Project kick-off: dancing puppet for the speech lessons

Our education workshop teaches offline speech recognition, and pupils need something that visibly obeys them. Please design a servo-driven jumping jack puppet that dances to spoken commands. We build the sets ourselves, 20 a year, and lend them to schools.

The puppet performs lying face up, so that a group round a table can see it. Its left and right sides must answer separately. Each side on its own needs at least 90 degrees between limbs up and limbs down, and a change of pose may take 0.5 s. The eyes light up.

We already stock these, and you must use them:
- Raspberry Pi 4: board 85 x 56 mm, holes 58 x 49 mm
- USB speech accelerator
- USB webcam, whose microphone listens
- Raspberry Pi camera module: 25 x 24 mm, holes 21 x 12.5 mm. A later vision lesson needs it, so mount it now, looking at the people at the puppet's feet.

Targets:
- The puppet stays within a 300 mm square in every pose.
- The whole set weighs under 1 kg, since one teacher carries several.
- The loose electronics and leads pack into a closed container that belongs to the set, with at least 4 litres of room.
- The moving parts run on 6 V at an average of 2 W, for 5 hours without a change of supply.
- One hand switch stops all movement, whatever the software is doing.
- Only a bought, approved adapter may touch the mains.
- Children will lean on it. With the body held, a fingertip must take 2 N toward the table without damage.
- A broken limb comes off with hand tools, and nothing glued has to be parted.
- Use is indoors and dry.

Materials and bought parts, beyond the stocked electronics, should stay under 80 euros a set. Processes and suppliers are open.

# The design

The puppet lies on its back, and that settles more than anything else in the brief. A traditional jumping jack has a cord that pulls the limbs up and gravity that drops them. Lying flat, nothing drops, so whatever moves the limbs has to push as well as pull. In return, the motors carry no weight, only inertia and friction.

**Two servos for four limbs**

One servo for everything can't answer left and right separately. Four servos, one per limb, would do it, but they double the motors and leads for a freedom that a jumping jack doesn't need. I take two micro servos, one per side. Each sits halfway between shoulder and hip, with pivots 59 mm apart across the body and 88 mm along it. The arm has a crank beyond the shoulder, the thigh has one beyond the hip, and both are 15 mm long, like the outer hole of the servo horn. One straight link joins all three, so arm and leg turn by the same angle as the servo.

Three parallel cranks on one rigid link will bind if any length is slightly off. The horn pin's 3 mm sleeve therefore runs in a slot of 4 x 3.1 mm across the link. It drives along the link and is free sideways.

Is the torque enough? Arm and leg together have about 3 x 10⁻⁵ kg m² at the pivots. My largest step is 106 degrees, or 1.85 rad. In 0.5 s that asks 4 x 1.85 / 0.25 = 30 rad/s², or 0.001 N m. Even nine times that, for friction and quicker steps, is 0.009 N m against about 0.06 lasting and 0.17 stalled. Plain screws in plain holes will do as bearings.

The servo's commanded range is 55 degrees below level to 70 above. At 55 below, the two thighs are just under 4 mm apart, so that end can't go much further. The horn has 20 teeth, so it can sit up to 9 degrees off before trimming. I keep the poses inside the range by at least that much: 60 up and 46 down.

The shins hang loose on the knees, which gives the dance its life and needs no drive. They are also the weak spot. A foot reaches 46 mm from its knee. With both sides 46 down the knees are only 26 mm apart, and a shin could catch on the other knee and wedge. So when both sides go down together they stop at 28 below level, where the knees are 55 mm apart.

**Stacking the layers**

Torso, servo plates, limbs and links are 3 mm PVC sheet, routed. Laser cutting would be quicker, but PVC gives off hydrogen chloride under a laser, and acrylic, which cuts well, cracks too easily in children's hands. Routing also lets me drill the holes in the same set-up as the outline, so the crank lengths agree. Inside corners keep a 1.2 mm radius, which a 2 mm cutter can follow; only the 1 mm slits between the fingers and two 1 mm holes in the left link need a finer one.

Each servo hangs by its ears under a small plate that bridges a notch in the torso's side. Two dowels set the plate in line with shoulder and hip before it is glued. The plate stands 3 mm above the torso and the arm sweeps over it. A nut and three washers put the arm 3.9 mm above the torso, so 0.9 mm is left. With 0.2 mm of end play under a 7 mm washer the arm droops about 1.6 degrees, which is 0.6 mm where it leaves the plate. The last 0.3 mm must cover glue and sheet tolerance, so I have to gauge the plates before gluing.

The shoulder screw takes the 2 N on a fingertip: 2 N x 88.5 mm = 177 N mm. On an M3 root section of 1.34 mm³ that is 132 MPa, plus about 50 from tightening, where ISO 7380 steel yields at 640 or more. Nylon would bend, so shoulders and hips get steel screws. The arm sees 177 / 28.5 = 6 MPa beside its pivot hole, or at most 18 at the hole's edge, where PVC yields at about 45. The link's screws carry little and are nylon, countersunk flush into the backs of the cranks so that they pass over the servo plates.

The shoulder screw is 14 mm long and the hip screw 12. At the top of the swing the link passes over the hip, 1 mm above the end of the 12 mm screw. A 14 mm one would strike it. That is a trap in assembly, so the build sheet must state the lengths: 14 mm at the shoulders, 12 mm at the hips.

Four 16 mm stand-offs carry the torso on an MDF backing board, which leaves 1 mm under the servo cases. MDF is cheap, flat and good enough indoors. Rubber feet stop the puppet creeping as it dances.

**A stage that is also the box**

The set needs a closed container and the puppet needs a stage, so the container's lid becomes the stage. In 6 mm plywood a box of this size has about 0.21 m² of panel, or 0.8 kg, and the mass target is gone. Injection moulding gives a light box, but a mould costs thousands, and 20 sets a year can't carry that. I vacuum-form both pieces in polypropylene, to walls of 1.2 mm for the box and 1.4 mm for the lid. That asks for 4 degrees of draft or more and forbids snap beads on the lid, which would lock it on its tool. So the lid only rests on the box, centred by its own walls, and anyone who shifted their grip to the lid on the way would drop the loaded box. A hook-and-loop strap, 20 mm wide, therefore runs lengthwise round both. It passes over the lid between the puppet's backing board and torso, and under the box in a groove 4 mm deep, so that the box still stands flat. The loop takes 0.82 m of the strap's 0.9 m, and the rest is overlap. To open the box, I pull the strap apart and draw it out from under the torso.

The lid has a raised cross for the puppet and corner pockets 6 mm lower. The camera stand goes in one pocket: on the cross its top would be in the left arm's path, and in the pocket the arm clears it by 4.8 mm, less up to 3 mm of droop. The webcam stands in another, and the right arm passes 2.6 mm under its head. The camera looks toward the puppet's feet, tilted up 18 degrees, with a clear laser-cut acrylic guard round its lens.

**Two supplies and one switch**

The computer runs from a bought 5 V adapter. The servos run from four AA cells: 6 V x 2.5 Ah = 15 Wh, where 5 hours at 2 W asks for 10, but that counts 1.5 V a cell to the end. Feeding the servos from the computer's rail would save the cells, but a stalled servo could pull the computer down, and the stop would then kill the speech program too.

A switch in the battery lead cuts servos, eyes and servo controller together. The computer must not keep that controller half alive, so its 3.3 V comes only from the cells and drains through 1 kilohm. It wakes reset, with its outputs off. The software also ends the pulses 0.5 s after each move, so a snagged limb doesn't leave a servo stalled. The eyes are two white LEDs at (6 – 3.1) / 180 = 16 mA each.

The servo board stands on the cover of the computer's housing. Tray, cover and camera stand are printed in PETG, which needs no tool and gives port windows and screw bosses in one piece. The servos are fixed to the torso, so no cable crosses a moving joint. The leads leave behind the body and drop over the lid's edge to the board.

**Order of building**

Servos go on their plates and plates on the torso. Each linkage is joined on the bench, where the screw heads can be reached, then goes over its two pivot screws as one. Last come the horn screws, the backing board and the feet. To change a limb, I undo the horn screw and the two pivot nuts, lift the linkage off and unscrew the limb from its link.

**Check against the brief**

- Stocked parts: all four are in the set. The left arm crosses the camera's view, so the picture has to be tried before release.
- Sides separate, 90 degrees: met, 106 on either side while the other is level or up. Both together make only 88, the price of loose shins.
- Pose in 0.5 s: 106 / 500 deg/s = 0.21 s at the servo's rated speed; to be timed with limbs on.
- 300 mm square: met. With legs stretched it is 129 + 44 + 47 + 46 = 266 mm long, and at most 245 mm wide.
- Under 1 kg: met on estimate, 743 g with the strap, or about 820 g with adapter and loose items. Full-length cords are still to be weighed in.
- 4 litres: met, about 4.9.
- 5 hours: not met yet. At 0.5 W each, four alkaline AA cells typically fall below the servos' 4.8 V in about 2 hours. The set needs a holder with five NiMH AA cells of 2.5 Ah instead, which give 6 V and bring it to about 880 g before the cords; the run is then to be tested.
- Hand switch: met for the puppet; the computer's fan runs on inside its housing. Whether that counts is a question for the workshop; if so, the switch needs a second pole for it.
- Mains only through a bought, approved adapter: bought and double insulated, but the order must still name its approval.
- 2 N on a fingertip: screw and arm hold by calculation; to be proved on the first set, with the torso sheet round the shoulder.
- Limb off with hand tools: met.
- Indoors and dry: met.
- 80 euros: not costed; a priced parts list must come before release. Two servos instead of four, formed sheet instead of moulds, and routed flat pieces serve it.

The shins can still knock against each other in the dance. That needs watching on the first set.

design.py (build123d, millimetres) builds the pieces and their assembly, and ends with product, the parts list, where each made piece names the folder of its shop programs. Its other words: bodies: what moves as one, the first standing still; joins: how the copies of a body hold; joints: a tree, each at 0 in the pose drawn; flexible: thin and springy; loops: pins that close a linkage; cables: drawn only; order: each copy with the way it comes from, and how far; show: about six seconds of the product at work; beside: lies by the product; in_place: wound, tied or threaded where it sits; yearly: how many are made in a year; spec: the ratings, loads, sizes and flows of such a product; drives: what moves each axis; tools: tool points with their payload. Part 1 of 2:

FILE: design.py
"""Hearing Jumping Jack 2.0: a flat puppet that two micro servos move to spoken commands.

On each side the arm's crank, the servo horn and the thigh's crank are parallel and equally long, and one link
joins them; the shins swing loose. The puppet lies face up on the lid of a storage box; computer and cells stand
on the table beside it.
"""
import math

from build123d import *


LEFT, RIGHT = -1, 1
SIDES = (LEFT, RIGHT)
ON_BASE = (Align.CENTER, Align.CENTER, Align.MIN)

# ---------------------------------------------------------------- Linkage
SHEET = 3
PIVOT_X, PIVOT_Y = 29.5, 44  # shoulders and hips from the middle; the servo shafts lie halfway between them
CRANK = 15
THIGH, THIGH_SPLAY = 47, 25.5  # hip to knee, and its angle outward while the crank is level
KNEE = (THIGH * math.sin(math.radians(THIGH_SPLAY)), -THIGH * math.cos(math.radians(THIGH_SPLAY)))
COMMANDS, COMMAND_LEVEL = (35, 160), 90  # degrees at the servo, counted the way that lifts the limbs
SWING = tuple(command - COMMAND_LEVEL for command in COMMANDS)  # 55 below level to 70 above; the thighs would meet at 57.6 below
LIFT = {LEFT: -41, RIGHT: 45}  # limbs above level, as drawn
SHIN_SPLAY = {LEFT: 16, RIGHT: -18}  # shins outward of straight down, as drawn
M3_HOLE, M2_HOLE = 3.2, 2.2
HORN_PIN_SLOT = (4, 3.1)  # across the link, so that the horn, a third parallel crank, can't bind it
PIN_SLEEVE = (3, 4)  # tapped M2; it runs in the link, and locks the pin against the horn
WASHER, NUT, THIN_NUT, LOCK_NUT = 0.5, 2.4, 1.5, 4
SUNK_HEAD, COUNTERSINK = 6.72, 6.9  # ISO 10642 M3; the link screws lie flush in the cranks, and pass over the servo plates
SUNK = (COUNTERSINK - SUNK_HEAD) / 2
STAND_NUT = NUT + WASHER  # every screw is locked by two nuts, or by its head and a nut; the inner nut also parts the layers
END_PLAY = 0.2  # of the pivot screws in the torso and of the links on their screws, set with a feeler gauge
KNEE_HOLE, KNEE_PLAY = 3.6, 0.3  # the shin dangles on its screw, as a jumping jack's does

# ---------------------------------------------------------------- Sheet pieces; corners are (x, y, radius)
TORSO_HALF, TORSO_TOP, TORSO_BOTTOM = 36, 60.5, -51.5
SHOULDER_R, HIP_R = 8, 5  # the torso's corners under the limbs
ROUTED_R = 1.2  # inside corners keep the cutter's radius
NECK_W = 20
NECK_WINDOW, NECK_WINDOW_Y = (7, 12), 67
HEAD_Y = 103
HEAD_HALF, HEAD_HIGH, CROWN_R = 23.5, 26, 21  # an oval of four arcs
EYE_X, EYE_Y, EYE_HOLE = 10.5, 107, 5.1
FACE_CARD = 0.5
ARM_CORNERS = [(-20.5, -6.3, 5.5), (84, -5, 8), (88.5, -3.3, 0.8), (88.5, 4.7, 0.8), (80, 6.3, 1.5), (79.3, 14.3, 1.5),
               (75.5, 14.5, 1.5), (73.3, 7, ROUTED_R), (45, 10.5, 200), (16, 11.7, 30), (-2.5, 17.7, 14), (-20.5, 4.5, 8)]
FINGER_SLITS, FINGER_SLIT_END = (-0.9, 2.1), 86
FINGER_SLIT_W = 1
THIGH_CORNERS = [(-21, 5, 5), (7, 5.3, 28), (24.5, -13, 36), (28.5, -46, 5.5), (20.5, -48.5, 5), (11.5, -40, 10),
                 (10, -30.5, 15), (1.5, -15.5, 20), (-21, -6.5, 7)]
SHIN_CORNERS = [(-5.7, 5.5, 5.5), (-7, -13, 25), (-3.2, -27, 12), (-6.5, -38, 2.5), (12, -35.3, 60), (28.5, -37, 5),
                (33, -30, 5), (26, -23, 10), (6.5, -21.5, ROUTED_R), (9.7, 5.5, 7.5)]
LINK_EDGE, LINK_END = 4, 49
LINK_CORNERS = {
    LEFT: [(LINK_EDGE, LINK_END, 2), (-5.3, LINK_END, 4), (-5.7, 22, 100), (-7.5, 0, 100), (-7.5, -LINK_END, 7), (LINK_EDGE, -LINK_END, 3.5)],
    RIGHT: [(LINK_EDGE, LINK_END, 3.5), (-4.3, LINK_END, 3.5), (-4.5, 25.5, 3), (-7.3, 21.5, 2), (-7.3, -20, 2), (-3.6, -25, 4),
            (-3.2, -LINK_END, 3.2), (LINK_EDGE, -LINK_END, 3.2)],
}
SCALLOPS_Y, SCALLOP_R, SCALLOP_DEPTH = (13.5, -15.5), 12.5, 4  # each is 18 long; they pass round the horn's hub
SPARE_HOLES, SPARE_HOLE = [(-3, 26), (-3, 36)], 1  # in the left link
PLATE_W, PLATE_TOP, PLATE_BOTTOM = 19, 35, -32
DOWELS, DOWEL, DOWEL_HOLE = [(-9.7, 12), (-9.7, -28)], (2, 2 * SHEET), 2.1  # from the servo's shaft; they set it in line with shoulder and hip
DOWEL_SPOTS = [(side * (PIVOT_X + x), y) for side in SIDES for x, y in DOWELS]
NOTCH_DEPTH, CASE_NOTCH = 13.2, 23.2
EAR_NOTCH = 34  # the servo's ears lie in the torso's thickness, behind their plate
BACKING = 3
BACKING_TOP, BACKING_BOTTOM, BACKING_CROWN = (51, 20), (42, -28.5), 27  # half widths with their y; the top edge is an arc
BACKING_X = -3.5
BACKING_SPINE = (71, 104)  # behind the torso it reaches under shoulders and hips
STAND_OFF, STAND_OFF_Y = 16, 27.5  # four keep the servos clear of the board; the servo plates cover their screws
ARM_SCREW, PIVOT_SCREW, LINK_SCREW, KNEE_SCREW, STAND_OFF_SCREW = 14, 12, 14, 10, 8
FOOT = (10, 3)  # rubber: the dancing puppet doesn't creep on the lid

# ---------------------------------------------------------------- Micro servo, from its shaft and the bottom of its case
CASE_W, CASE_L, CASE_H, CASE_Y = 12, 22.6, 22.5, -5.5
EAR_L, EAR_BOTTOM, EAR_TOP, SERVO_SCREWS = 32.3, 15.5, 18, 28
SERVO_SCREWS_Y = (CASE_Y + SERVO_SCREWS / 2, CASE_Y - SERVO_SCREWS / 2)
TOWER_D, TOWER_TOP = 11.6, 27
SPLINE_D, SPLINE_TEETH, SPLINE_TOP = 4.8, 20, 30.5
GEAR_BOTTOM, GEAR_TOP = 22, 25.5
LEAD_Z = 4.5
HORN_HUB_BOTTOM, HORN_BOTTOM, HORN_SEAT, HORN_TOP = 28.1, 30.8, 31.3, 32.3

# ---------------------------------------------------------------- Box and lid, vacuum-formed over raised tools
BOX_AT = Location((0, 21.5, 0), (0, 0, 1.7))
BOX_SHEET, BOX_WALL, LID_SHEET, LID_WALL, DRAFT = 3, 1.2, 2, 1.4, 4  # each sheet, and the wall that it draws out to
BOX_FOOT, BOX_R, FOOT_R, BOX_TAPER, BOX_LEDGE_Z = (154, 244), 12, 8, 5.5, 120
BOX_COLLAR, COLLAR_R, BOX_H = (187, 277), 21, 137.8  # the collar stands in the lid's rim
FLANGE = 3
GUSSET_R, GUSSET_L, GUSSET_LEAN = 3.4, 15.5, 14  # hollow and half round, since a drawn sheet has no solid ribs
SIDE_GUSSETS, END_GUSSETS = (-92, -30, 30, 92), (-66, -42, 42, 66)
LID, LID_R, LID_RIM = (201, 291), 28, 11.5  # skirt and trough centre the lid on the box; snap beads would lock it on its tool
LID_TOP = BOX_H + LID_WALL
EDGE_R, ROOT_R = 1.5, 1  # on the tools' edges, and on the free side of their hollows
POCKET_Z, DECK_Z = 126, 132  # the lid's four corner pockets, and the raised cross between them
DECK, TONGUE = (148, 142), (77, 240)
GRIP, GRIP_Y, GRIP_DEPTH = (64, 22), 100, 4
RIB_R, SIDE_RIB_PITCH, END_RIB_PITCH = 3.4, 61, 56
STRAP, STRAP_Z, STRAP_PLAY = (20, 2), 2.5, 0.2  # it holds lid and box together, whichever of them is gripped
GROOVE_R, GROOVE_DEPTH = 36, 4  # a shallow hollow along the box's bottom: the strap lies in it, clear of the table

# ---------------------------------------------------------------- Layers of the puppet above the table
BACKING_Z = DECK_Z + FOOT[1]
TORSO_Z = BACKING_Z + BACKING + STAND_OFF
PLATE_Z = TORSO_Z + SHEET
SERVO_Z = PLATE_Z - EAR_TOP
LIMB_Z = PLATE_Z + WASHER + STAND_NUT
ARM_Z = LIMB_Z + WASHER  # the arms droop in their end play; one washer more carries them over the servo plates' edges
CRANK_Z = {PIVOT_Y: ARM_Z, -PIVOT_Y: LIMB_Z}  # at shoulders and hips
LINK_Z = LIMB_Z + SHEET + STAND_NUT  # at the top of the swing the link passes over the hip's thin nut and screw
SHIN_Z = LIMB_Z - THIN_NUT - KNEE_PLAY - SHEET
POTTING_PROUD, RESISTOR_PITCH, RESISTOR_X = 1.5, 9, 1.5

# ---------------------------------------------------------------- Camera stand and webcam
STAND_AT = Location((-64.3, 120, POCKET_Z), (0, 0, 2))
STAND_FOOT, STAND_T, STAND_LEAN = (40, 45), 3, 18
STAND_FACE = Plane((0, -20, STAND_T), x_dir=(1, 0, 0), z_dir=(0, -math.cos(math.radians(STAND_LEAN)), math.sin(math.radians(STAND_LEAN))))
STAND_PLATE, STAND_TAB, STAND_PLAY = (44, 28.5), (24, 2), 0.15
STAND_WINDOW, STAND_WINDOW_Y = (14.6, 20), 15  # the lens goes through it from behind
CAMERA_BOSS = (4.5, 1.5)  # the camera sits behind the plate, with its ribbon socket in the open
RIBBON_W, RIBBON_T, RIBBON_IN = 16, 0.3, 3.5
RIBBON_SLOT, RIBBON_SLOTS_Y, RIBBON_CHANNEL = (19, 3), (2.5, 18.5), 1.2
TRIPOD_HOLE, TRIPOD_Y = 6.5, sum(RIBBON_SLOTS_Y) / 2
CAMERA, CAMERA_T, CAMERA_Y, LENS_Y = (25, 24), 1, 15, 17.5  # up the face of the stand
CAMERA_Z = -STAND_T - CAMERA_BOSS[1] - CAMERA_T
CAMERA_SOCKET = (21, 5.5, 2.5)  # 15 ways at 1 mm; it opens at the board's upper edge
CAMERA_HOLES = [(x, y) for x in (-10.5, 10.5) for y in (LENS_Y, LENS_Y - 12.5)]  # Raspberry Pi camera: 21 x 12.5
LENS_HOLDER, LENS_BARREL, LENS_GLASS, LENS_SEAT = (12, 3.5), 10, 8.5, 0.8
LENS_RING, LENS_FRONT = (14, 3.5), 9.5  # the ring's front, above the camera's back; it stands proud of the guard
GUARD, GUARD_Y, GUARD_T, GUARD_LENS_HOLE = (29, 26), 14.5, 2, 14.6
WEBCAM_AT = Location((57, 126.5, POCKET_Z), (0, 0, 8))
WEBCAM_HEAD, WEBCAM_CHIN, WEBCAM_FACE = (45, 40), 40.5, 62
BEZEL, BEZEL_Y, BEZEL_W = (38, 24), -2, 2.2

# ---------------------------------------------------------------- Computer, from the corner of its board by the power socket
PI_AT = Location((159.5, 18.5, 0), (0, 0, 90))
PI, PI_T, PI_Z = (85, 56), 1.4, 7
PI_MID = (PI[0] / 2, PI[1] / 2)
PI_TOP = PI_Z + PI_T
PI_HOLES = [(x, y) for x in (3.5, 61.5) for y in (3.5, 52.5)]  # Raspberry Pi: 58 x 49
PITCH, PIN = 2.54, 0.64
CONTACT_GRIP = 0.04  # by which a socket's contacts press on what is plugged in
GPIO, HEADER_BASE, HEADER_PIN = (32.5, 52.5), 2.5, 6
USB2_Y, USB3_Y, USB_FACE, USB_LEVELS = 9, 27, 87.5, (3.7, 12.2)
POWER_X, HDMI_X, AUDIO_X, SIDE_PORT_Z, SIDE_FACE = 11.2, (26, 39.5), 54, 1.6, -1.3
USB_A_SHELL, USB_C_SHELL = (12, 4.5), (8.3, 2.4)  # USB type A and type C
USB_A_GRIP, USB_C_GRIP = (20, 15, 8), (14, 10.4, 6.4)
CSI = (46.5, 11.5)
HOUSING, HOUSING_R, HOUSING_WALL, TRAY_H, COVER_T = (97, 65), 3, 2, 25.6, 2.4
CORNER_SCREWS = [(PI_MID[0] + i * (HOUSING[0] / 2 - HOUSING_R), PI_MID[1] + j * (HOUSING[1] / 2 - HOUSING_R)) for i in SIDES for j in SIDES]
PLUG_WINDOW = (11, 7.4)
CARD_NOTCH, CARD_REACH = (18, 14), 14  # through wall and floor: two fingertips pinch the memory card
LATCH_WINDOW, LATCH_WINDOW_X = (12, 24), 4  # the ribbon's latch is worked through it, with the cover on
POWER_WINDOW = (13.2, 7.4)  # a USB type C plug is 12.35 x 6.5 at most
BOSS_D, PILOT, TAPPING_HOLE, FAN_SCREW_HOLE = 5.5, 1.9, 2.5, 3.5
FAN, FAN_T, FAN_AT = 30, 7, (29, 31)
FAN_HOLES = [(FAN_AT[0] + i * 12, FAN_AT[1] + j * 12) for i in SIDES for j in SIDES]  # 30 mm fan: M3 on 24 x 24
FAN_LEAD_HOLE, FAN_LEAD_HOLE_D = (-0.5, 46), 6.5  # the plug goes through it

# ---------------------------------------------------------------- Servo board, from its corner by the terminal
BOARD, BOARD_T, BOARD_R = (65, 30), 1.6, 3
BOARD_Y, BOARD_Z = PI[1] - BOARD[1], 33.4
BOARD_AT = PI_AT * Location((0, BOARD_Y, BOARD_Z))
BOARD_HOLES, BOARD_HOLE = [(x, y) for x in (3.5, 61.5) for y in (3.5, 26.5)], 2.7  # Raspberry Pi bonnet: 58 x 23
BOARD_GPIO = (GPIO[0], GPIO[1] - BOARD_Y)
BANKS = [(BOARD[0] / 2 + (k - 1.5) * 5 * PITCH, 5.1) for k in range(4)]  # four headers of four channels
CHANNELS = [(x + (k - 1.5) * PITCH, y) for x, y in BANKS for k in range(4)]  # the middle pin of each
LEFT_CHANNEL, RIGHT_CHANNEL, EYE_CHANNEL = USED_CHANNELS = 15, 11, 0
ROWS = (-1, 0, 1)  # ground, supply, signal
TERMINAL, TERMINAL_PITCH, TERMINAL_MOUTH = (5, 15), 3.5, (-4.5, 2.5)
PIN_HOLE, TERMINAL_HOLE = 1, 1.2
PLUG_H, CONTACT, CONTACT_LIP = 14, 1.6, 1  # a crimp contact stands on the lip of its housing
HEADER_TAIL = 3
STACK_H = 22  # the body of the stacking header ends 0.5 short of its seat, so that only the posts carry the board

# ---------------------------------------------------------------- On the table
HOLDER_AT = Location((128, -27.5, 0))
HOLDER, CELL_D, CELL_L, CELL_PITCH, CELL_Z = (64, 58, 15), 14.3, 50.3, 15.4, 8.5
BAY_D, BAY_MOUTH = 14.6, 13.6  # IEC LR6 cells are 14.5 across at most
SWITCH_AT = Location((108, -76, 0))  # the only dependable stop
ADAPTER_AT = Location((140, -94, 0), (0, 0, -20))
ACCELERATOR_AT = Location((84, 176, 0))


# ================================================================ Outlines and places
def outline(corners):
    """A face with straight sides and a radius at each corner."""
    with BuildSketch() as face:
        with BuildLine():
            FilletPolyline([(x, y) for x, y, _ in corners], radius=[r for _, _, r in corners], close=True)
        make_face()
    return face.sketch


def head_oval():
    """Crown and chin are arcs of CROWN_R; the cheeks are the arcs that meet them smoothly."""
    rise, spare = HEAD_HIGH - CROWN_R, HEAD_HALF - CROWN_R
    cheek_r = CROWN_R + (rise**2 + spare**2) / (2 * spare)
    x, y = (CROWN_R * (cheek_r - HEAD_HALF) / (cheek_r - CROWN_R), cheek_r * rise / (cheek_r - CROWN_R))
    with BuildSketch() as face:
        with BuildLine():
            for way in SIDES:
                ThreePointArc((x, HEAD_Y + way * y), (0, HEAD_Y + way * HEAD_HIGH), (-x, HEAD_Y + way * y))
                ThreePointArc((way * x, HEAD_Y + y), (way * HEAD_HALF, HEAD_Y), (way * x, HEAD_Y - y))
        make_face()
    return face.sketch


def toothed(outer, root, teeth):
    """The section of a spline or a fine gear."""
    with BuildSketch() as face:
        Polygon([Vector((root if k % 2 else outer) / 2, 0).rotate(Axis.Z, 180 * k / teeth) for k in range(2 * teeth)], align=None)
    return face.sketch


def on_side(side, spot, z, turn=0):
    """The place of a sheet piece drawn for the right side; for the left it is turned over."""
    if side == RIGHT:
        return Location((*spot, z), (0, 0, turn))
    return Location((*spot, z + SHEET), (0, 0, -turn)) * Rot(0, 180, 0)


def limb_place(side, y):
    """Arms and thighs are drawn from the back."""
    return Location((*pivot(side, y), CRANK_Z[y] + SHEET), (0, 0, side * LIFT[side])) * Rot(0, 180, 0)


def pivot(side, y):
    return (side * PIVOT_X, y)


def crank_pin(side, y):
    """The end of the crank whose pivot stands at y."""
    lift = math.radians(LIFT[side])
    return (side * (PIVOT_X - CRANK * math.cos(lift)), y - CRANK * math.sin(lift))


def knee(side):
    reach = Vector(KNEE).rotate(Axis.Z, LIFT[side])
    return (side * (PIVOT_X + reach.X), reach.Y - PIVOT_Y)


def horn_place(side):
    return Location((side * PIVOT_X, 0, SERVO_Z), (0, 0, 180 + LIFT[side] if side == RIGHT else -LIFT[side]))


def upright(spot, z):
    return Location((*spot, z))


def from_behind(spot, z):
    return Location((*spot, z), (180, 0, 0))


def point(place, x, y, z):
    return (place * Location((x, y, z))).position


def way(place, x, y, z):
    return point(place, x, y, z) - place.position


# ================================================================ The puppet
def make_torso():
    with BuildPart() as torso:
        with BuildSketch() as plan:
            add(outline([(-TORSO_HALF, TORSO_BOTTOM, HIP_R), (TORSO_HALF, TORSO_BOTTOM, HIP_R),
                         (TORSO_HALF, TORSO_TOP, SHOULDER_R), (-TORSO_HALF, TORSO_TOP, SHOULDER_R)]))
            Rectangle(NECK_W, HEAD_Y, align=(Align.CENTER, Align.MIN))
            add(head_oval())
            fillet([v for v in plan.vertices() if abs(abs(v.X) - NECK_W / 2) < 0.01], ROUTED_R)
            with Locations([(side * TORSO_HALF, CASE_Y) for side in SIDES]):
                RectangleRounded(2 * NOTCH_DEPTH, EAR_NOTCH, ROUTED_R, mode=Mode.SUBTRACT)
            with Locations((0, NECK_WINDOW_Y)):
                RectangleRounded(*NECK_WINDOW, 2, mode=Mode.SUBTRACT)
        extrude(amount=SHEET)
        with GridLocations(2 * PIVOT_X, 2 * PIVOT_Y, 2, 2):
            Hole(M3_HOLE / 2)
        with Locations((0, 0, SHEET)), GridLocations(2 * PIVOT_X, 2 * STAND_OFF_Y, 2, 2):
            CounterSinkHole(M3_HOLE / 2, COUNTERSINK / 2, counter_sink_angle=90)
        with Locations(DOWEL_SPOTS):
            Hole(DOWEL_HOLE / 2)
        with Locations([(side * EYE_X, EYE_Y) for side in SIDES]):
            Hole(EYE_HOLE / 2)
    return torso.part


def make_face_card():
    with BuildPart() as card:
        extrude(head_oval(), amount=FACE_CARD, dir=(0, 0, 1))
        with Locations([(side * EYE_X, EYE_Y) for side in SIDES]):
            Hole(EYE_HOLE / 2)
    return card.part


def make_servo_plate():
    """Bridges the torso's notch and carries the servo; its origin is the servo's shaft."""
    edge = TORSO_HALF - PIVOT_X
    with BuildPart() as plate:
        with BuildSketch():
            with Locations((edge - PLATE_W / 2, (PLATE_TOP + PLATE_BOTTOM) / 2)):
                RectangleRounded(PLATE_W, PLATE_TOP - PLATE_BOTTOM, 0.5)
            with Locations((edge, CASE_Y)):
                RectangleRounded(2 * NOTCH_DEPTH, CASE_NOTCH, ROUTED_R, mode=Mode.SUBTRACT)
        extrude(amount=SHEET)
        with Locations([(0, y) for y in SERVO_SCREWS_Y]):
            Hole(M2_HOLE / 2)
        with Locations(DOWELS):
            Hole(DOWEL_HOLE / 2)
    return plate.part


def make_left_arm():
    with BuildPart() as arm:
        with BuildSketch():
            add(outline(ARM_CORNERS))
            with Locations([(FINGER_SLIT_END + 3, y) for y in FINGER_SLITS]):
                SlotOverall(6, FINGER_SLIT_W, mode=Mode.SUBTRACT)
        extrude(amount=SHEET)
        Hole(M3_HOLE / 2)
        with Locations((-CRANK, 0, SHEET)):
            CounterSinkHole(M3_HOLE / 2, COUNTERSINK / 2, counter_sink_angle=90)
    return arm.part


def make_right_arm():
    with BuildPart() as arm:
        mirror(make_left_arm(), about=Plane.YZ)
    return arm.part


def make_left_thigh():
    with BuildPart() as thigh:
        extrude(outline(THIGH_CORNERS), amount=SHEET, dir=(0, 0, 1))
        with Locations((0, 0), KNEE):
            Hole(M3_HOLE / 2)
        with Locations((-CRANK, 0, SHEET)):
            CounterSinkHole(M3_HOLE / 2, COUNTERSINK / 2, counter_sink_angle=90)
    return thigh.part


def make_right_thigh():
    with BuildPart() as thigh:
        mirror(make_left_thigh(), about=Plane.YZ)
    return thigh.part


def make_shin():
    with BuildPart() as shin:
        extrude(outline(SHIN_CORNERS), amount=SHEET, dir=(0, 0, 1))
        Hole(KNEE_HOLE / 2)
    return shin.part


def link_of(side):
    """Its origin is the horn pin; the scallops face outward."""
    with BuildPart() as link:
        with BuildSketch():
            add(outline(LINK_CORNERS[side]))
            with Locations([(LINK_EDGE - SCALLOP_DEPTH + SCALLOP_R, y) for y in SCALLOPS_Y]):
                Circle(SCALLOP_R, mode=Mode.SUBTRACT)
            SlotOverall(*HORN_PIN_SLOT, mode=Mode.SUBTRACT)
        extrude(amount=SHEET)
        with Locations((0, PIVOT_Y), (0, -PIVOT_Y)):
            Hole(M3_HOLE / 2)
        if side == LEFT:
            with Locations(SPARE_HOLES):
                Hole(SPARE_HOLE / 2)
    return link.part


def make_left_link():
    return link_of(LEFT)


def make_right_link():
    return link_of(RIGHT)


def make_backing_board():
    """The puppet stands on it by four stand-offs; it is drawn from the back."""
    (top_x, top_y), (bottom_x, bottom_y) = BACKING_TOP, BACKING_BOTTOM
    with BuildPart() as board:
        with BuildSketch() as plan:
            with BuildLine(Location((-BACKING_X, 0))):
                Polyline((-top_x, top_y), (-bottom_x, bottom_y), (bottom_x, bottom_y), (top_x, top_y))
                ThreePointArc((top_x, top_y), (0, BACKING_CROWN), (-top_x, top_y))
            make_face()
            fillet(plan.vertices(), 1)
            RectangleRounded(*BACKING_SPINE, 5)
            fillet([v for v in plan.vertices() if abs(abs(v.X) - BACKING_SPINE[0] / 2) < 0.01 and abs(v.Y) < PIVOT_Y - 5], 2.1)
        extrude(amount=BACKING)
        with Locations((0, 0, BACKING)), GridLocations(2 * PIVOT_X, 2 * STAND_OFF_Y, 2, 2):
            CounterSinkHole(M3_HOLE / 2, COUNTERSINK / 2, counter_sink_angle=90)
    return board.part


# ================================================================ The box that it lies on
def box_form(inset, brim):
    """The box as a solid under a flat brim: its outside, or one wall further in, its inside."""
    lean = 2 * (BOX_H - BOX_LEDGE_Z) * math.tan(math.radians(DRAFT)) + 2 * inset
    brim_z = BOX_H - BOX_WALL + inset
    with BuildPart() as form:
        with BuildSketch(Plane.XY.offset(inset)):
            RectangleRounded(BOX_FOOT[0] - 2 * inset, BOX_FOOT[1] - 2 * inset, BOX_R - inset)
        extrude(amount=BOX_LEDGE_Z, taper=-BOX_TAPER)
        fillet(form.edges().group_by(Axis.Z)[0], FOOT_R - inset)
        with BuildSketch(Plane.XY.offset(BOX_LEDGE_Z + inset)):
            RectangleRounded(BOX_COLLAR[0] - lean, BOX_COLLAR[1] - lean, COLLAR_R - lean / 2)
        extrude(amount=brim_z - BOX_LEDGE_Z - inset, taper=-DRAFT)
        with BuildSketch(Plane.XY.offset(brim_z)):
            RectangleRounded(BOX_COLLAR[0] + 2 * brim, BOX_COLLAR[1] + 2 * brim, COLLAR_R + brim)
        extrude(amount=10)
        _, ledge, under_brim, _ = form.faces().filter_by(Plane.XY).sort_by(Axis.Z)
        fillet(ledge.inner_wires()[0].edges() + under_brim.inner_wires()[0].edges(), ROOT_R + inset)
        ledge = form.faces().filter_by(Plane.XY).sort_by(Axis.Z)[1]
        fillet(ledge.outer_wire().edges(), EDGE_R + BOX_WALL - inset)
        # the gussets lean in from under the flange, and run out into the collar
        for turn, collar, places in ((0, BOX_COLLAR[0], SIDE_GUSSETS), (90, BOX_COLLAR[1], END_GUSSETS)):
            with Locations((0, 0, BOX_H + 1)), PolarLocations(collar / 2 - BOX_WALL, 2, turn):
                with Locations([Location((0, along, 0), (0, GUSSET_LEAN, 0)) for along in places]):
                    Cylinder(GUSSET_R - inset, GUSSET_L, align=(Align.CENTER, Align.CENTER, Align.MAX))
        # the strap's groove
        with Locations((0, 0, GROOVE_DEPTH - GROOVE_R)):
            Cylinder(GROOVE_R + inset, 2 * BOX_FOOT[1], rotation=(90, 0, 0), mode=Mode.SUBTRACT)
    return form.part


def make_storage_box():
    with BuildPart() as box:
        add(box_form(0, FLANGE))
        add(box_form(BOX_WALL, 2 * FLANGE), mode=Mode.SUBTRACT)
    return box.part


def lid_form(inset, bottom):
    """All that lies under the lid's upper face, or one wall further in, under its lower face."""
    lean = (LID_TOP - POCKET_Z) * math.tan(math.radians(DRAFT))

    def at_height(z):
        return form.edges().filter_by_position(Axis.Z, z - inset - 0.01, z - inset + 0.01)

    with BuildPart() as form:
        with BuildSketch(Plane.XY.offset(bottom)):
            shrink = inset + lean - (LID_TOP - inset - bottom) * math.tan(math.radians(DRAFT))
            RectangleRounded(LID[0] - 2 * shrink, LID[1] - 2 * shrink, LID_R - shrink)
        extrude(amount=LID_TOP - inset - bottom, taper=DRAFT)
        with BuildSketch(Plane.XY.offset(POCKET_Z - inset)):
            RectangleRounded(LID[0] - 2 * (LID_RIM - inset), LID[1] - 2 * (LID_RIM - inset), LID_R - LID_RIM + inset)
        extrude(amount=LID_TOP - POCKET_Z + 1, taper=-DRAFT, mode=Mode.SUBTRACT)
        with BuildSketch(Plane.XY.offset(POCKET_Z - inset)) as cross:
            RectangleRounded(DECK[0] - 2 * inset, DECK[1] - 2 * inset, 6 - inset)
            RectangleRounded(TONGUE[0] - 2 * inset, TONGUE[1] - 2 * inset, 8 - inset)
            fillet([v for v in cross.vertices() if abs(v.X) < TONGUE[0] / 2 + 1 and abs(v.Y) < DECK[1] / 2 + 1], 4 + inset)
        extrude(amount=DECK_Z - POCKET_Z, taper=DRAFT)
        with BuildSketch(Plane.XY.offset(DECK_Z - GRIP_DEPTH - inset)):
            with GridLocations(0, 2 * GRIP_Y, 1, 2):
                RectangleRounded(GRIP[0] + 2 * inset, GRIP[1] + 2 * inset, 8 + inset)
        extrude(amount=GRIP_DEPTH + 1, taper=-DRAFT, mode=Mode.SUBTRACT)
        fillet(at_height(LID_TOP) + at_height(DECK_Z), EDGE_R + LID_WALL - inset)
        fillet(at_height(POCKET_Z) + at_height(DECK_Z - GRIP_DEPTH), ROOT_R + inset)
        # half-round ribs across the trough
        for side in SIDES:
            for plane, deck, rim, pitch, count in ((Plane.YZ, DECK[0], LID[0], SIDE_RIB_PITCH, 3), (Plane.XZ, TONGUE[1], LID[1], END_RIB_PITCH, 2)):
                with BuildSketch(plane.offset(side * (deck / 2 - 4))):
                    with Locations((0, POCKET_Z - LID_WALL)):
                        with GridLocations(pitch, 0, count, 1):
                            Circle(RIB_R - inset)
                        Rectangle(rim, 2 * RIB_R, align=(Align.CENTER, Align.MAX), mode=Mode.SUBTRACT)
                extrude(amount=side * ((rim - deck) / 2 - LID_RIM + 8))
        ribs = [face for face in form.faces().filter_by(GeomType.CYLINDER) if abs((face.radius or 0) - RIB_R + inset) < 0.01]
        fillet([edge for rib in ribs for edge in rib.edges()], 0.6 + inset)
    return form.part


def make_box_lid():
    with BuildPart() as lid:
        add(lid_form(0, POCKET_Z - LID_WALL))
        add(lid_form(LID_WALL, POCKET_Z - 10), mode=Mode.SUBTRACT)
    return lid.part


def strap_loop(grow):
    """The strap's inside, lengthwise round box and lid, or with its thickness added, its outside."""
    foot, rim = BOX_FOOT[1] / 2 + STRAP_PLAY + grow, LID[1] / 2 + STRAP_PLAY + grow
    half = [(foot, STRAP_Z - grow), (rim, POCKET_Z - LID_WALL), (rim, LID_TOP + grow)]
    return outline([(y, z, 2 + grow) for y, z in half] + [(-y, z, 2 + grow) for y, z in reversed(half)])


def make_carrying_strap():
    width, thickness = STRAP
    outside, inside = strap_loop(thickness), strap_loop(0)
    with BuildPart() as strap:
        with BuildSketch(Plane.YZ):
            add(outside)
            add(inside, mode=Mode.SUBTRACT)
        extrude(amount=width / 2, both=True)
    return strap.part


# ================================================================ The camera stand
def make_camera_foot():
    """The plate leans in its socket; the ribbon dives under the middle."""
    with BuildPart() as foot:
        with BuildSketch():
            RectangleRounded(*STAND_FOOT, 2)
            with Locations([(0, y) for y in RIBBON_SLOTS_Y]):
                RectangleRounded(*RIBBON_SLOT, 0.5, mode=Mode.SUBTRACT)
            with Locations((0, TRIPOD_Y)):
                Circle(TRIPOD_HOLE / 2, mode=Mode.SUBTRACT)
        extrude(amount=STAND_T)
        with Locations((0, sum(RIBBON_SLOTS_Y) / 2)):
            Box(RIBBON_SLOT[0], RIBBON_SLOTS_Y[1] - RIBBON_SLOTS_Y[0], RIBBON_CHANNEL, align=ON_BASE, mode=Mode.SUBTRACT)
        with BuildSketch(STAND_FACE):
            Rectangle(STAND_TAB[0] + 2 * STAND_PLAY, 4 * STAND_T)
        extrude(amount=-STAND_T - STAND_PLAY, mode=Mode.SUBTRACT)
    return foot.part


def make_camera_plate():
    """Its front face is z = 0, and its shoulders stand on the foot."""
    width, height = STAND_PLATE
    shoulder = STAND_T * math.tan(math.radians(STAND_LEAN))
    with BuildPart() as plate:
        with BuildSketch():
            with Locations((0, (height + shoulder) / 2)):
                RectangleRounded(width, height - shoulder, 1.5)
            with Locations((0, -STAND_TAB[1])):
                Rectangle(STAND_TAB[0], 2 * STAND_T, align=(Align.CENTER, Align.MIN))
            with Locations((0, CAMERA_Y)), GridLocations(width, 7, 2, 3):
                Circle(1.5, mode=Mode.SUBTRACT)
            with Locations((0, STAND_WINDOW_Y)):
                RectangleRounded(*STAND_WINDOW, 1, mode=Mode.SUBTRACT)
        extrude(amount=-STAND_T)
        with Locations([(*spot, -STAND_T) for spot in CAMERA_HOLES]):
            Cylinder(CAMERA_BOSS[0] / 2, CAMERA_BOSS[1], align=(Align.CENTER, Align.CENTER, Align.MAX))
        with Locations(CAMERA_HOLES):
            Hole(TAPPING_HOLE / 2)
    return plate.part


def make_lens_guard():
    with BuildPart() as guard:
        with BuildSketch():
            with Locations((0, GUARD_Y)):
                RectangleRounded(*GUARD, 2)
        extrude(amount=GUARD_T)
        with Locations((0, LENS_Y)):
            Hole(GUARD_LENS_HOLE / 2)
        with Locations(CAMERA_HOLES):
            Hole(M2_HOLE / 2)
    return guard.part


# ================================================================ The computer's housing and the servo board
def gabled_window(width, height):
    """Its roof of 45 degrees prints without a bridge."""
    half = width / 2
    with BuildSketch() as window:
        Polygon((-half, 0), (half, 0), (half, height), (0, height + half), (-half, height), align=None)
    return window.sketch


def make_housing_tray():
    length, width = HOUSING
    side_wall = PI_MID[1] - width / 2
    with BuildPart() as tray:
        with BuildSketch():
            with Locations(PI_MID):
                RectangleRounded(length, width, HOUSING_R)
        extrude(amount=TRAY_H)
        with BuildSketch(Plane.XY.offset(HOUSING_WALL)):
            with Locations(PI_MID):
                Rectangle(length - 2 * HOUSING_WALL, width - 2 * HOUSING_WALL)
            with Locations(CORNER_SCREWS):
                Circle(HOUSING_R - 0.1, mode=Mode.SUBTRACT)
        extrude(amount=TRAY_H, mode=Mode.SUBTRACT)
        with Locations(PI_HOLES):
            Cylinder(BOSS_D / 2, PI_Z, align=ON_BASE)
        with Locations([(*spot, PI_Z) for spot in PI_HOLES]):
            Hole(PILOT / 2, depth=PI_Z - 1.2)
        with Locations([(*spot, TRAY_H) for spot in CORNER_SCREWS]):
            Hole(PILOT / 2, depth=9)
        # USB and Ethernet drop into a notch; power, HDMI, audio and the memory card have windows
        with Locations((PI_MID[0] + length / 2, PI_MID[1], PI_Z + 0.6)):
            Box(4 * HOUSING_WALL, width - 4 * HOUSING_R + 1, TRAY_H, align=ON_BASE, mode=Mode.SUBTRACT)
        with BuildSketch(Plane.XZ.offset(-side_wall)):
            for x, window in ((POWER_X, POWER_WINDOW), *((x, PLUG_WINDOW) for x in (*HDMI_X, AUDIO_X))):
                with Locations((x, PI_TOP + SIDE_PORT_Z - 3.6)):
                    add(gabled_window(*window))
        extrude(amount=-HOUSING_WALL, mode=Mode.SUBTRACT)
        with BuildSketch(Plane.YZ.offset(PI_MID[0] - length / 2)):
            with Locations((PI_MID[1], 0)):
                add(gabled_window(*CARD_NOTCH))
        extrude(amount=CARD_REACH, mode=Mode.SUBTRACT)
    return tray.part


def make_housing_cover():
    """Carries the fan below and the servo board above."""
    posts = [(x, y + BOARD_Y) for x, y in BOARD_HOLES]
    with BuildPart() as cover:
        with BuildSketch():
            with Locations(PI_MID):
                RectangleRounded(*HOUSING, HOUSING_R)
            with Locations(GPIO):
                Rectangle(20 * PITCH + 0.8, 2 * PITCH + 1, mode=Mode.SUBTRACT)
            with Locations((CSI[0] + LATCH_WINDOW_X, CSI[1])):
                RectangleRounded(*LATCH_WINDOW, 2, mode=Mode.SUBTRACT)
            for row, span in ((-2, 16), (-1, 24), (0, 26), (1, 24), (2, 16)):
                with Locations((FAN_AT[0], FAN_AT[1] + row * 4.8)):
                    SlotOverall(span, 3, mode=Mode.SUBTRACT)
        extrude(amount=COVER_T)
        with Locations(posts):
            Cylinder(BOSS_D / 2, BOARD_Z - TRAY_H, align=ON_BASE)
        with Locations([(*spot, BOARD_Z - TRAY_H) for spot in posts]):
            Hole(PILOT / 2, depth=6.3)
        with Locations(CORNER_SCREWS):
            Hole(TAPPING_HOLE / 2)
        with Locations(FAN_HOLES):
            Hole(FAN_SCREW_HOLE / 2)
        with Locations(FAN_LEAD_HOLE):
            Hole(FAN_LEAD_HOLE_D / 2)
    return cover.part


def make_servo_board():
    """Sixteen servo channels from a PCA9685 on the computer's I2C bus."""
    with BuildPart() as board:
        with BuildSketch():
            RectangleRounded(*BOARD, BOARD_R, align=(Align.MIN, Align.MIN))
            with Locations(BOARD_HOLES):
                Circle(BOARD_HOLE / 2, mode=Mode.SUBTRACT)
            with Locations(BOARD_GPIO), GridLocations(PITCH, PITCH, 20, 2):
                Circle(PIN_HOLE / 2, mode=Mode.SUBTRACT)
            with Locations(BANKS), GridLocations(PITCH, PITCH, 4, 3):
                Circle(PIN_HOLE / 2, mode=Mode.SUBTRACT)
            with Locations(TERMINAL), GridLocations(0, TERMINAL_PITCH, 1, 2):
                Circle(TERMINAL_HOLE / 2, mode=Mode.SUBTRACT)
        extrude(amount=BOARD_T)
    return board.part


# ================================================================ Bought: servo, eyes and fasteners
def make_servo_case():
    with BuildPart() as case:
        with BuildSketch():
            with Locations((0, CASE_Y)):
                RectangleRounded(CASE_W, CASE_L, 0.8)
        extrude(amount=CASE_H)
        with BuildSketch(Plane.XY.offset(EAR_BOTTOM)):
            with Locations((0, CASE_Y)):
                RectangleRounded(CASE_W, EAR_L, 0.8)
            with Locations([(0, y) for y in SERVO_SCREWS_Y]):
                Circle(M2_HOLE / 2, mode=Mode.SUBTRACT)
            with Locations((0, CASE_Y)), GridLocations(0, EAR_L, 1, 2):
                Rectangle(1.1, 3, mode=Mode.SUBTRACT)
        extrude(amount=EAR_TOP - EAR_BOTTOM)
        with BuildSketch(Plane.XY.offset(CASE_H)):
            Circle(TOWER_D / 2 - 0.05)
            with Locations((0, -5.5)):
                SlotOverall(7, 5.4, rotation=90)
        extrude(amount=TOWER_TOP - CASE_H)
        # the seams of bottom cover and gear cover, the case screws and the lead's slot
        with BuildSketch(Plane.XY.offset(LEAD_Z), Plane.XY.offset(EAR_BOTTOM - 0.6)):
            with Locations((0, CASE_Y)):
                Rectangle(CASE_W + 1, CASE_L + 1)
                RectangleRounded(CASE_W - 0.4, CASE_L - 0.4, 0.6, mode=Mode.SUBTRACT)
        extrude(amount=0.2, mode=Mode.SUBTRACT)
        with Locations((0, CASE_Y)), GridLocations(CASE_W - 3, CASE_L - 3, 2, 2):
            Cylinder(1, 1.2, mode=Mode.SUBTRACT)
        with Locations((0, CASE_Y + CASE_L / 2, LEAD_Z)):
            Box(4, 1, 1.4, mode=Mode.SUBTRACT)
        # the room of the output gear, and its bush
        with Locations((0, 0, GEAR_BOTTOM)):
            Cylinder(5, GEAR_TOP - GEAR_BOTTOM + 0.1, align=ON_BASE, mode=Mode.SUBTRACT)
            Cylinder(SPLINE_D / 2 + 0.05, TOWER_TOP, align=ON_BASE, mode=Mode.SUBTRACT)
    return case.part


def make_servo_output():
    with BuildPart() as output:
        with BuildSketch(Plane.XY.offset(GEAR_BOTTOM)):
            add(toothed(9.6, 8.4, 23))
        extrude(amount=GEAR_TOP - GEAR_BOTTOM)
        with Locations((0, 0, GEAR_TOP)):
            Cylinder(SPLINE_D / 2, HORN_HUB_BOTTOM - GEAR_TOP, align=ON_BASE)
        with BuildSketch(Plane.XY.offset(HORN_HUB_BOTTOM)):
            add(toothed(SPLINE_D - 0.05, SPLINE_D - 0.5, SPLINE_TEETH))
        extrude(amount=SPLINE_TOP - HORN_HUB_BOTTOM)
        with Locations((0, 0, SPLINE_TOP)):
            Hole(0.8, depth=4.5)
    return output.part


def make_servo_horn():
    """Its outer hole is opened and tapped M2 for the pin; the arm is only 1.5 thick, so the sleeve bears the bending."""
    with BuildPart() as horn:
        with Locations((0, 0, HORN_HUB_BOTTOM)):
            Cylinder(3.6, HORN_TOP - HORN_HUB_BOTTOM, align=ON_BASE)
        with BuildSketch(Plane.XY.offset(HORN_BOTTOM)):
            Polygon((0, -2.8), (CRANK, -2.1), (CRANK, 2.1), (0, 2.8), align=None)
            with Locations((CRANK, 0)):
                Circle(2.1)
        extrude(amount=HORN_TOP - HORN_BOTTOM)
        with BuildSketch(Plane.XY.offset(HORN_HUB_BOTTOM)):
            add(toothed(SPLINE_D - 0.05, SPLINE_D - 0.5, SPLINE_TEETH))
        extrude(amount=SPLINE_TOP - HORN_HUB_BOTTOM, mode=Mode.SUBTRACT)
        with Locations((0, 0, HORN_TOP)):
            CounterBoreHole(0.9, 2.3, HORN_TOP - HORN_SEAT)
        with Locations((8.7, 0, HORN_TOP)), GridLocations(2, 0, 5, 1):
            Hole(0.45)
        with Locations((CRANK, 0, HORN_TOP)):
            Hole(1)
    return horn.part


def make_eye_led():
    with BuildPart() as led:
        with BuildSketch(Plane.XZ):
            with BuildLine():
                Polyline((0, 8.6), (0, 0), (2.9, 0), (2.9, 1), (2.5, 1), (2.5, 6.1))
                RadiusArc((2.5, 6.1), (0, 8.6), -2.5)
            make_face()
        revolve()
        with Locations((0, 0, -2)), GridLocations(2.5, 0, 2, 1):
            Box(0.5, 0.5, 4)
    return led.part


def make_eye_resistor():
    """One for each eye; they lie in the neck's window, with their leads bent to the back."""
    with BuildPart() as resistor:
        Cylinder(1.2, 6.3, rotation=(90, 0, 0))
        Box(0.5, RESISTOR_PITCH + 0.5, 0.5)
        with Locations((0, 0, -1.6)), GridLocations(0, RESISTOR_PITCH, 1, 2):
            Box(0.5, 0.5, 3.2)
    return resistor.part


def make_neck_potting():
    with BuildPart() as potting:
        with BuildSketch():
            RectangleRounded(*NECK_WINDOW, 2)
        extrude(amount=SHEET)
        with BuildSketch(Plane.XY.offset(SHEET)):
            with Locations((0, -2.5)):
                RectangleRounded(NECK_WINDOW[0] + 1, NECK_WINDOW[1] + 6, 3.5)
        extrude(amount=POTTING_PROUD)
        fillet(potting.edges().group_by(Axis.Z)[-1], POTTING_PROUD - 0.1)
        with Locations([(side * RESISTOR_X, 0, SHEET / 2) for side in SIDES]):
            add(make_eye_resistor(), mode=Mode.SUBTRACT)
    return potting.part


def make_neck_tape():
    """Holds the eye wires to the neck."""
    half, top = NECK_W / 2 + 2.5, SHEET + POTTING_PROUD
    with BuildPart() as tape:
        with BuildSketch(Plane.XZ):
            with Locations((0, top)):
                with Locations((0, 0.2)):
                    RectangleRounded(2 * half + 0.4, top + 2.8, 2.2, align=(Align.CENTER, Align.MAX))
                RectangleRounded(2 * half, top + 2.4, 2, align=(Align.CENTER, Align.MAX), mode=Mode.SUBTRACT)
        extrude(amount=7.5, both=True)
    return tape.part


def screw(d, length, head_d, head_h, point_l=0.0):
    """A pan head screw with a cross recess; a tapping screw has a point."""
    tip = [(0.2, -length), (d / 2, point_l - length)] if point_l else [(0.38 * d, -length), (d / 2, 0.12 * d - length)]
    with BuildPart() as body:
        with BuildSketch(Plane.XZ):
            with BuildLine():
                Polyline((0.3 * head_d, head_h), (0, head_h), (0, -length), *tip, (d / 2, 0), (head_d / 2, 0), (head_d / 2, 0.45 * head_h))
                RadiusArc((head_d / 2, 0.45 * head_h), (0.3 * head_d, head_h), -0.25 * head_d)
            make_face()
        revolve()
        with Locations((0, 0, head_h)):
            Box(0.5 * head_d, 0.12 * head_d, head_h, mode=Mode.SUBTRACT)
            Box(0.12 * head_d, 0.5 * head_d, head_h, mode=Mode.SUBTRACT)
    return body.part


def m2_screw(length):
    return screw(2, length, 4, 1.6)


def tapping_screw(length):
    return screw(2.2, length, 4.2, 1.8, 1.8)


def m3_button_screw(length):
    with BuildPart() as body:
        with BuildSketch(Plane.XZ):
            with BuildLine():
                Polyline((1.2, 1.65), (0, 1.65), (0, -length), (1.15, -length), (1.5, 0.35 - length), (1.5, 0), (2.85, 0), (2.85, 0.25))
                RadiusArc((2.85, 0.25), (1.2, 1.65), -3)
            make_face()
        revolve()
        with BuildSketch(Plane.XY.offset(0.6)):
            RegularPolygon(1, 6, major_radius=False)
        extrude(amount=2, mode=Mode.SUBTRACT)
    return body.part


def m3_sunk_screw(length):
    """Its origin is the top of its head."""
    with BuildPart() as body:
        with BuildSketch(Plane.XZ):
            Polygon((0, 0), (0, -length), (1.15, -length), (1.5, 0.35 - length), (1.5, 1.5 - SUNK_HEAD / 2), (SUNK_HEAD / 2, 0), align=None)
        revolve()
        with BuildSketch():
            RegularPolygon(1, 6, major_radius=False)
        extrude(amount=-1.1, mode=Mode.SUBTRACT)
    return body.part


def nut(d, flats, height, insert=0.0):
    """A hexagon nut; a lock nut has the collar of its insert on top."""
    edge = flats / 16
    with BuildPart() as body:
        with BuildSketch(Plane.XZ):
            Polygon((d / 2, 0), (flats / 2, 0), (0.6 * flats, 1.3 * edge), (0.6 * flats, height - 1.3 * edge), (flats / 2, height),
                    *([(0.47 * flats, height), (0.47 * flats, height + insert / 2), (0.4 * flats, height + insert)] if insert else []),
                    (d / 2, height + insert), align=None)
        revolve()
        with BuildSketch():
            RegularPolygon(flats / 2, 6, major_radius=False)
        extrude(amount=height + insert, mode=Mode.INTERSECT)
    return body.part


def make_dowel():
    d, length = DOWEL
    with BuildPart() as body:
        Cylinder(d / 2, length, align=ON_BASE)
        chamfer(body.edges().filter_by(GeomType.CIRCLE), d / 10)
    return body.part


def make_rubber_foot():
    d, height = FOOT
    with BuildPart() as foot:
        Cone(0.42 * d, d / 2, height, align=(Align.CENTER, Align.CENTER, Align.MAX))
    return foot.part


def ring(bore, outer, height):
    with BuildPart() as body:
        Cylinder(outer / 2, height, align=ON_BASE)
        Hole(bore / 2)
    return body.part


# ================================================================ Bought: webcam and camera
def make_webcam():
    """It stands on its folded clip and looks up; the right hand passes between clip and head."""
    width, height = WEBCAM_HEAD
    with BuildPart() as webcam:
        for z, inset in ((WEBCAM_CHIN, 5), (WEBCAM_CHIN + 9, 1), (WEBCAM_FACE - 4, 0), (WEBCAM_FACE, 1.2)):
            with BuildSketch(Plane.XY.offset(z)):
                RectangleRounded(width - 2 * inset, height - 2 * inset, 12 - inset)
        loft()
        with BuildSketch(Plane.XY.offset(WEBCAM_FACE)):
            with Locations((0, BEZEL_Y)):
                RectangleRounded(BEZEL[0] - 2 * BEZEL_W, BEZEL[1] - 2 * BEZEL_W, 7 - BEZEL_W)
        extrude(amount=-1, mode=Mode.SUBTRACT)
        # lens, microphone ribs and lamp
        with Locations((-6, BEZEL_Y, WEBCAM_FACE - 1)):
            CounterBoreHole(2.5, 6, 1.5, depth=3)
        with BuildSketch(Plane.XY.offset(WEBCAM_FACE - 1)):
            for k in range(5):
                with Locations((5 + 2.2 * k, BEZEL_Y)):
                    SlotOverall(7 + 2 * k, 1, rotation=90)
        extrude(amount=-1, mode=Mode.SUBTRACT)
        with BuildSketch(Plane.XY.offset(WEBCAM_FACE)):
            with Locations((-9, 13.5)):
                SlotOverall(6, 2.4)
        extrude(amount=0.3)
        # clip, with its pad, hinge and neck
        with BuildSketch(Plane.XY.offset(DECK_Z - POCKET_Z + 1)):
            with Locations((0, -7)):
                RectangleRounded(33, 58, 8)
        extrude(amount=6)
        with BuildSketch():
            RectangleRounded(24, 42, 4)
        extrude(amount=DECK_Z - POCKET_Z + 1)
        with Locations((0, 16, 15)):
            Cylinder(5, 24, rotation=(0, 90, 0))
            Cylinder(4.5, WEBCAM_CHIN - 7, align=ON_BASE)
    return webcam.part


def make_webcam_bezel():
    with BuildPart() as bezel:
        with BuildSketch(Plane.XY.offset(WEBCAM_FACE)):
            with Locations((0, BEZEL_Y)):
                RectangleRounded(*BEZEL, 7)
                RectangleRounded(BEZEL[0] - 2 * BEZEL_W, BEZEL[1] - 2 * BEZEL_W, 7 - BEZEL_W, mode=Mode.SUBTRACT)
        extrude(amount=1.2)
        chamfer(bezel.edges().group_by(Axis.Z)[-1], 0.6)
    return bezel.part


def make_camera_module():
    with BuildPart() as camera:
        with BuildSketch():
            with Locations((0, CAMERA_Y)):
                RectangleRounded(*CAMERA, 2)
            with Locations(CAMERA_HOLES):
                Circle(M2_HOLE / 2, mode=Mode.SUBTRACT)
        extrude(amount=CAMERA_T)
        # lens holder, barrel and the bulging front glass of the wide-angle lens
        with Locations((0, LENS_Y, CAMERA_T)):
            Box(LENS_HOLDER[0], *LENS_HOLDER, align=ON_BASE)
        with BuildSketch(Plane.XZ.offset(-LENS_Y)):
            with BuildLine():
                rim = LENS_FRONT - LENS_SEAT
                Polyline((0, LENS_FRONT + 0.7), (0, CAMERA_T), (LENS_BARREL / 2, CAMERA_T), (LENS_BARREL / 2, rim), (LENS_GLASS / 2 - 0.3, rim))
                TangentArc((0, LENS_FRONT + 0.7), (LENS_GLASS / 2 - 0.3, rim), tangent=(1, 0))
            make_face()
        revolve(axis=Axis((0, LENS_Y, 0), (0, 0, 1)))
        with Locations((0, LENS_Y - 9.5, CAMERA_T)):
            Box(8, 4, 1.5, align=ON_BASE)
        with Locations((0, CAMERA_Y + CAMERA[1] / 2, -CAMERA_SOCKET[2] / 2)):
            Box(*CAMERA_SOCKET, align=(Align.CENTER, Align.MAX, Align.CENTER))
            Box(RIBBON_W - CONTACT_GRIP, 2 * RIBBON_IN, RIBBON_T - CONTACT_GRIP, mode=Mode.SUBTRACT)
    return camera.part

def make_lens_ring():
    """It holds the front glass in the barrel; its origin is the middle of its front."""
    outer, height = LENS_RING
    with BuildPart() as lens_ring:
        with BuildSketch(Plane.XZ):
            Polygon((LENS_BARREL / 2, -height), (outer / 2, -height), (outer / 2, -0.4), (outer / 2 - 0.4, 0), (LENS_GLASS / 2 + 0.3, 0),
                    (LENS_GLASS / 2, -LENS_SEAT), (LENS_BARREL / 2, -LENS_SEAT), align=None)
        revolve()
    return lens_ring.part


def headings(points, first=None, last=None):
    """The way that a cable runs at each of its points."""
    chords = [(Vector(b) - Vector(a)).normalized() for a, b in zip(points, points[1:])]
    return [Vector(first or chords[0]), *((a + b).normalized() for a, b in zip(chords, chords[1:])), Vector(last or chords[-1])]


def make_camera_ribbon():
    """From the camera, under its foot, over the lid's rim and round the back of the box to the computer."""
    face, across = STAND_AT * STAND_FACE.location, way(STAND_AT, 1, 0, 0)
    near, far = RIBBON_SLOTS_Y
    mouth = face * Location((0, CAMERA_Y + CAMERA[1] / 2, CAMERA_Z - CAMERA_SOCKET[2] / 2))
    in_stand = [point(mouth, 0, y, z) for y, z in ((-RIBBON_IN, 0), (-1.5, 0), (0.3, 0), (1.5, 0), (3.6, -2.2), (2, -5), (-8, -7.5))]
    in_stand += [point(STAND_AT, 0, y, z) for y, z in ((near - 0.5, 5), (near, 1.8), (near + 1.3, 0.6), (near + 3, 0.6), (far - 3, 0.6), (far - 1.3, 0.6), (far + 0.3, 2.2), (far + 2.5, 6))]
    stations = [(spot, across) for spot in in_stand] + [
        ((-69.5, 151.5, LID_TOP + 1.5), (1, 0.1, 0)), ((-73, 164, LID_TOP + 2), (1, 0.1, 0)), ((-73.5, 171.5, 130), (1, 0.1, 0)), ((-70, 174, 105), (1, 1, 0)),
        ((-62, 175, 70), (0, 1, 0)), ((-25, 177, 45), (0, 1, 0)), ((40, 180, 40), (0, 4, 3)), ((110, 182, 48), (0, 0, 1)),
        ((143, 160, 52), (1, 0, 3)), ((148, 120, 55), (5, 0, 3)), ((148, 82, 50), (1, 0, 0)),
        *((point(PI_AT, CSI[0] + x, CSI[1], z), (1, 0, 0)) for x, z in ((2, 38), (0, 29), (0, 22), (0, 16), (0, PI_TOP + 2)))]
    points = [Vector(spot) for spot, _ in stations]
    ways, sections = headings(points), []
    for k in range(len(points) - 1):
        path = Edge.make_spline(points[k:k + 2], ways[k:k + 2])
        for t in [step / 5 for step in range(5 if k < len(points) - 2 else 6)]:
            wide = Vector(stations[k][1]).normalized() * (1 - t) + Vector(stations[k + 1][1]).normalized() * t
            plane = Plane(path @ t, x_dir=wide - (path % t) * wide.dot(path % t), z_dir=path % t)
            sections.append(Face.make_rect(RIBBON_W, RIBBON_T, plane))
    with BuildPart() as ribbon:
        loft(sections, ruled=True, clean=False)
    return ribbon.part


# ================================================================ Bought: computer, connectors and supply
def make_computer():
    with BuildPart() as pi:
        with BuildSketch():
            RectangleRounded(*PI, 3, align=(Align.MIN, Align.MIN))
            with Locations(PI_HOLES):
                Circle(BOARD_HOLE / 2, mode=Mode.SUBTRACT)
        extrude(amount=-PI_T)
        with Locations(GPIO):
            Box(20 * PITCH, 2 * PITCH, HEADER_BASE, align=ON_BASE)
            with GridLocations(PITCH, PITCH, 20, 2):
                Box(PIN, PIN, HEADER_BASE + HEADER_PIN, align=ON_BASE)
        # processor, memory, display socket and memory card
        for spot, size in (((29.3, 32.5, 0), (15, 15, 2.4)), ((45, 32.5, 0), (10, 15, 1)), ((4, 28, 0), (3, 22, 5.5)), ((5, 28, -PI_T - 1.4), (15, 11, 1.4))):
            with Locations(spot):
                Box(*size, align=ON_BASE)
        with Locations(CSI):
            Box(3, 22, 5.5, align=ON_BASE)
            with Locations((0, 0, 2)):
                Box(RIBBON_T - CONTACT_GRIP, RIBBON_W - CONTACT_GRIP, 4, align=ON_BASE, mode=Mode.SUBTRACT)
        # two double USB A sockets and Ethernet
        at_end = (Align.MAX, Align.CENTER, Align.MIN)
        with Locations((USB_FACE, USB2_Y), (USB_FACE, USB3_Y)):
            Box(17.5, 13.5, 16, align=at_end)
            with Locations([(0, 0, z) for z in USB_LEVELS]):
                Box(18, *(size - CONTACT_GRIP for size in USB_A_SHELL), mode=Mode.SUBTRACT)
        with Locations((USB_FACE, 45.7)):
            Box(21.3, 16, 13.5, align=at_end)
            with Locations((0, 0, 6.5)):
                Box(28, 11.7, 8, mode=Mode.SUBTRACT)
        # USB C, two micro HDMI and audio
        at_side = (Align.CENTER, Align.MIN, Align.MIN)
        for x, width in ((POWER_X, USB_C_SHELL[0] + 0.7), *((x, 6.5) for x in HDMI_X)):
            with Locations((x, SIDE_FACE)):
                Box(width, 7.5, 2 * SIDE_PORT_Z, align=at_side)
                with Locations((0, 0, SIDE_PORT_Z)):
                    Box(width - 0.7 - CONTACT_GRIP, 12, USB_C_SHELL[1] - CONTACT_GRIP, mode=Mode.SUBTRACT)
        with Locations((AUDIO_X, -2)):
            Box(6.5, 14, 6, align=at_side)
            with Locations((0, 0, 3)):
                Cylinder(1.8, 24, rotation=(90, 0, 0), mode=Mode.SUBTRACT)
    return pi.part


def make_fan():
    with BuildPart() as fan:
        with BuildSketch():
            RectangleRounded(FAN, FAN, 2.5)
            Circle(FAN / 2 - 1, mode=Mode.SUBTRACT)
            with Locations([(x - FAN_AT[0], y - FAN_AT[1]) for x, y in FAN_HOLES]):
                Circle(M3_HOLE / 2, mode=Mode.SUBTRACT)
        extrude(amount=FAN_T)
        Box(FAN - 1, 2, 0.8, align=ON_BASE)
        Box(2, FAN - 1, 0.8, align=ON_BASE)
        Cylinder(7, FAN_T - 0.5, align=ON_BASE)
        with Locations((0, 0, 3.8)), PolarLocations(10, 7):
            Box(7, 6, 0.5, rotation=(40, 0, 0))
    return fan.part


def make_stacking_header():
    with BuildPart() as header:
        with Locations((0, 0, -STACK_H)):
            Box(20 * PITCH, 2 * PITCH, STACK_H, align=ON_BASE)
            with GridLocations(PITCH, PITCH, 20, 2):
                Box(PIN - CONTACT_GRIP, PIN - CONTACT_GRIP, HEADER_PIN + 0.5, align=ON_BASE, mode=Mode.SUBTRACT)
        with GridLocations(PITCH, PITCH, 20, 2):
            Box(PIN, PIN, BOARD_T + HEADER_BASE + HEADER_PIN, align=ON_BASE)
    return header.part


def make_servo_header():
    with BuildPart() as header:
        with BuildSketch():
            Rectangle(4 * PITCH, 3 * PITCH)
            with GridLocations(PITCH, PITCH, 4, 3):
                Rectangle(PIN - CONTACT_GRIP, PIN - CONTACT_GRIP, mode=Mode.SUBTRACT)
        extrude(amount=HEADER_BASE)
    return header.part


def make_header_pin():
    with BuildPart() as pin:
        with Locations((0, 0, -HEADER_TAIL)):
            Box(PIN, PIN, HEADER_TAIL + HEADER_BASE + HEADER_PIN, align=ON_BASE)
        chamfer(pin.edges().filter_by(Axis.Z, reverse=True), 0.15)
    return pin.part


def make_terminal_block():
    back, mouth_z = TERMINAL_MOUTH
    with BuildPart() as block:
        with Locations((back, 0)):
            Box(7.6, 2 * TERMINAL_PITCH, 9, align=(Align.MIN, Align.CENTER, Align.MIN))
        with GridLocations(0, TERMINAL_PITCH, 1, 2):
            with Locations((0, 0, -3.5)):
                Cylinder(0.5, 3.5, align=ON_BASE)
            with Locations((back, 0, mouth_z)):
                Box(4, 2.4, 2.4, mode=Mode.SUBTRACT)
            with Locations((0, 0, 9)):
                Cylinder(1.4, 2, mode=Mode.SUBTRACT)
                Box(0.5, 2.6, 3, mode=Mode.SUBTRACT)
    return block.part
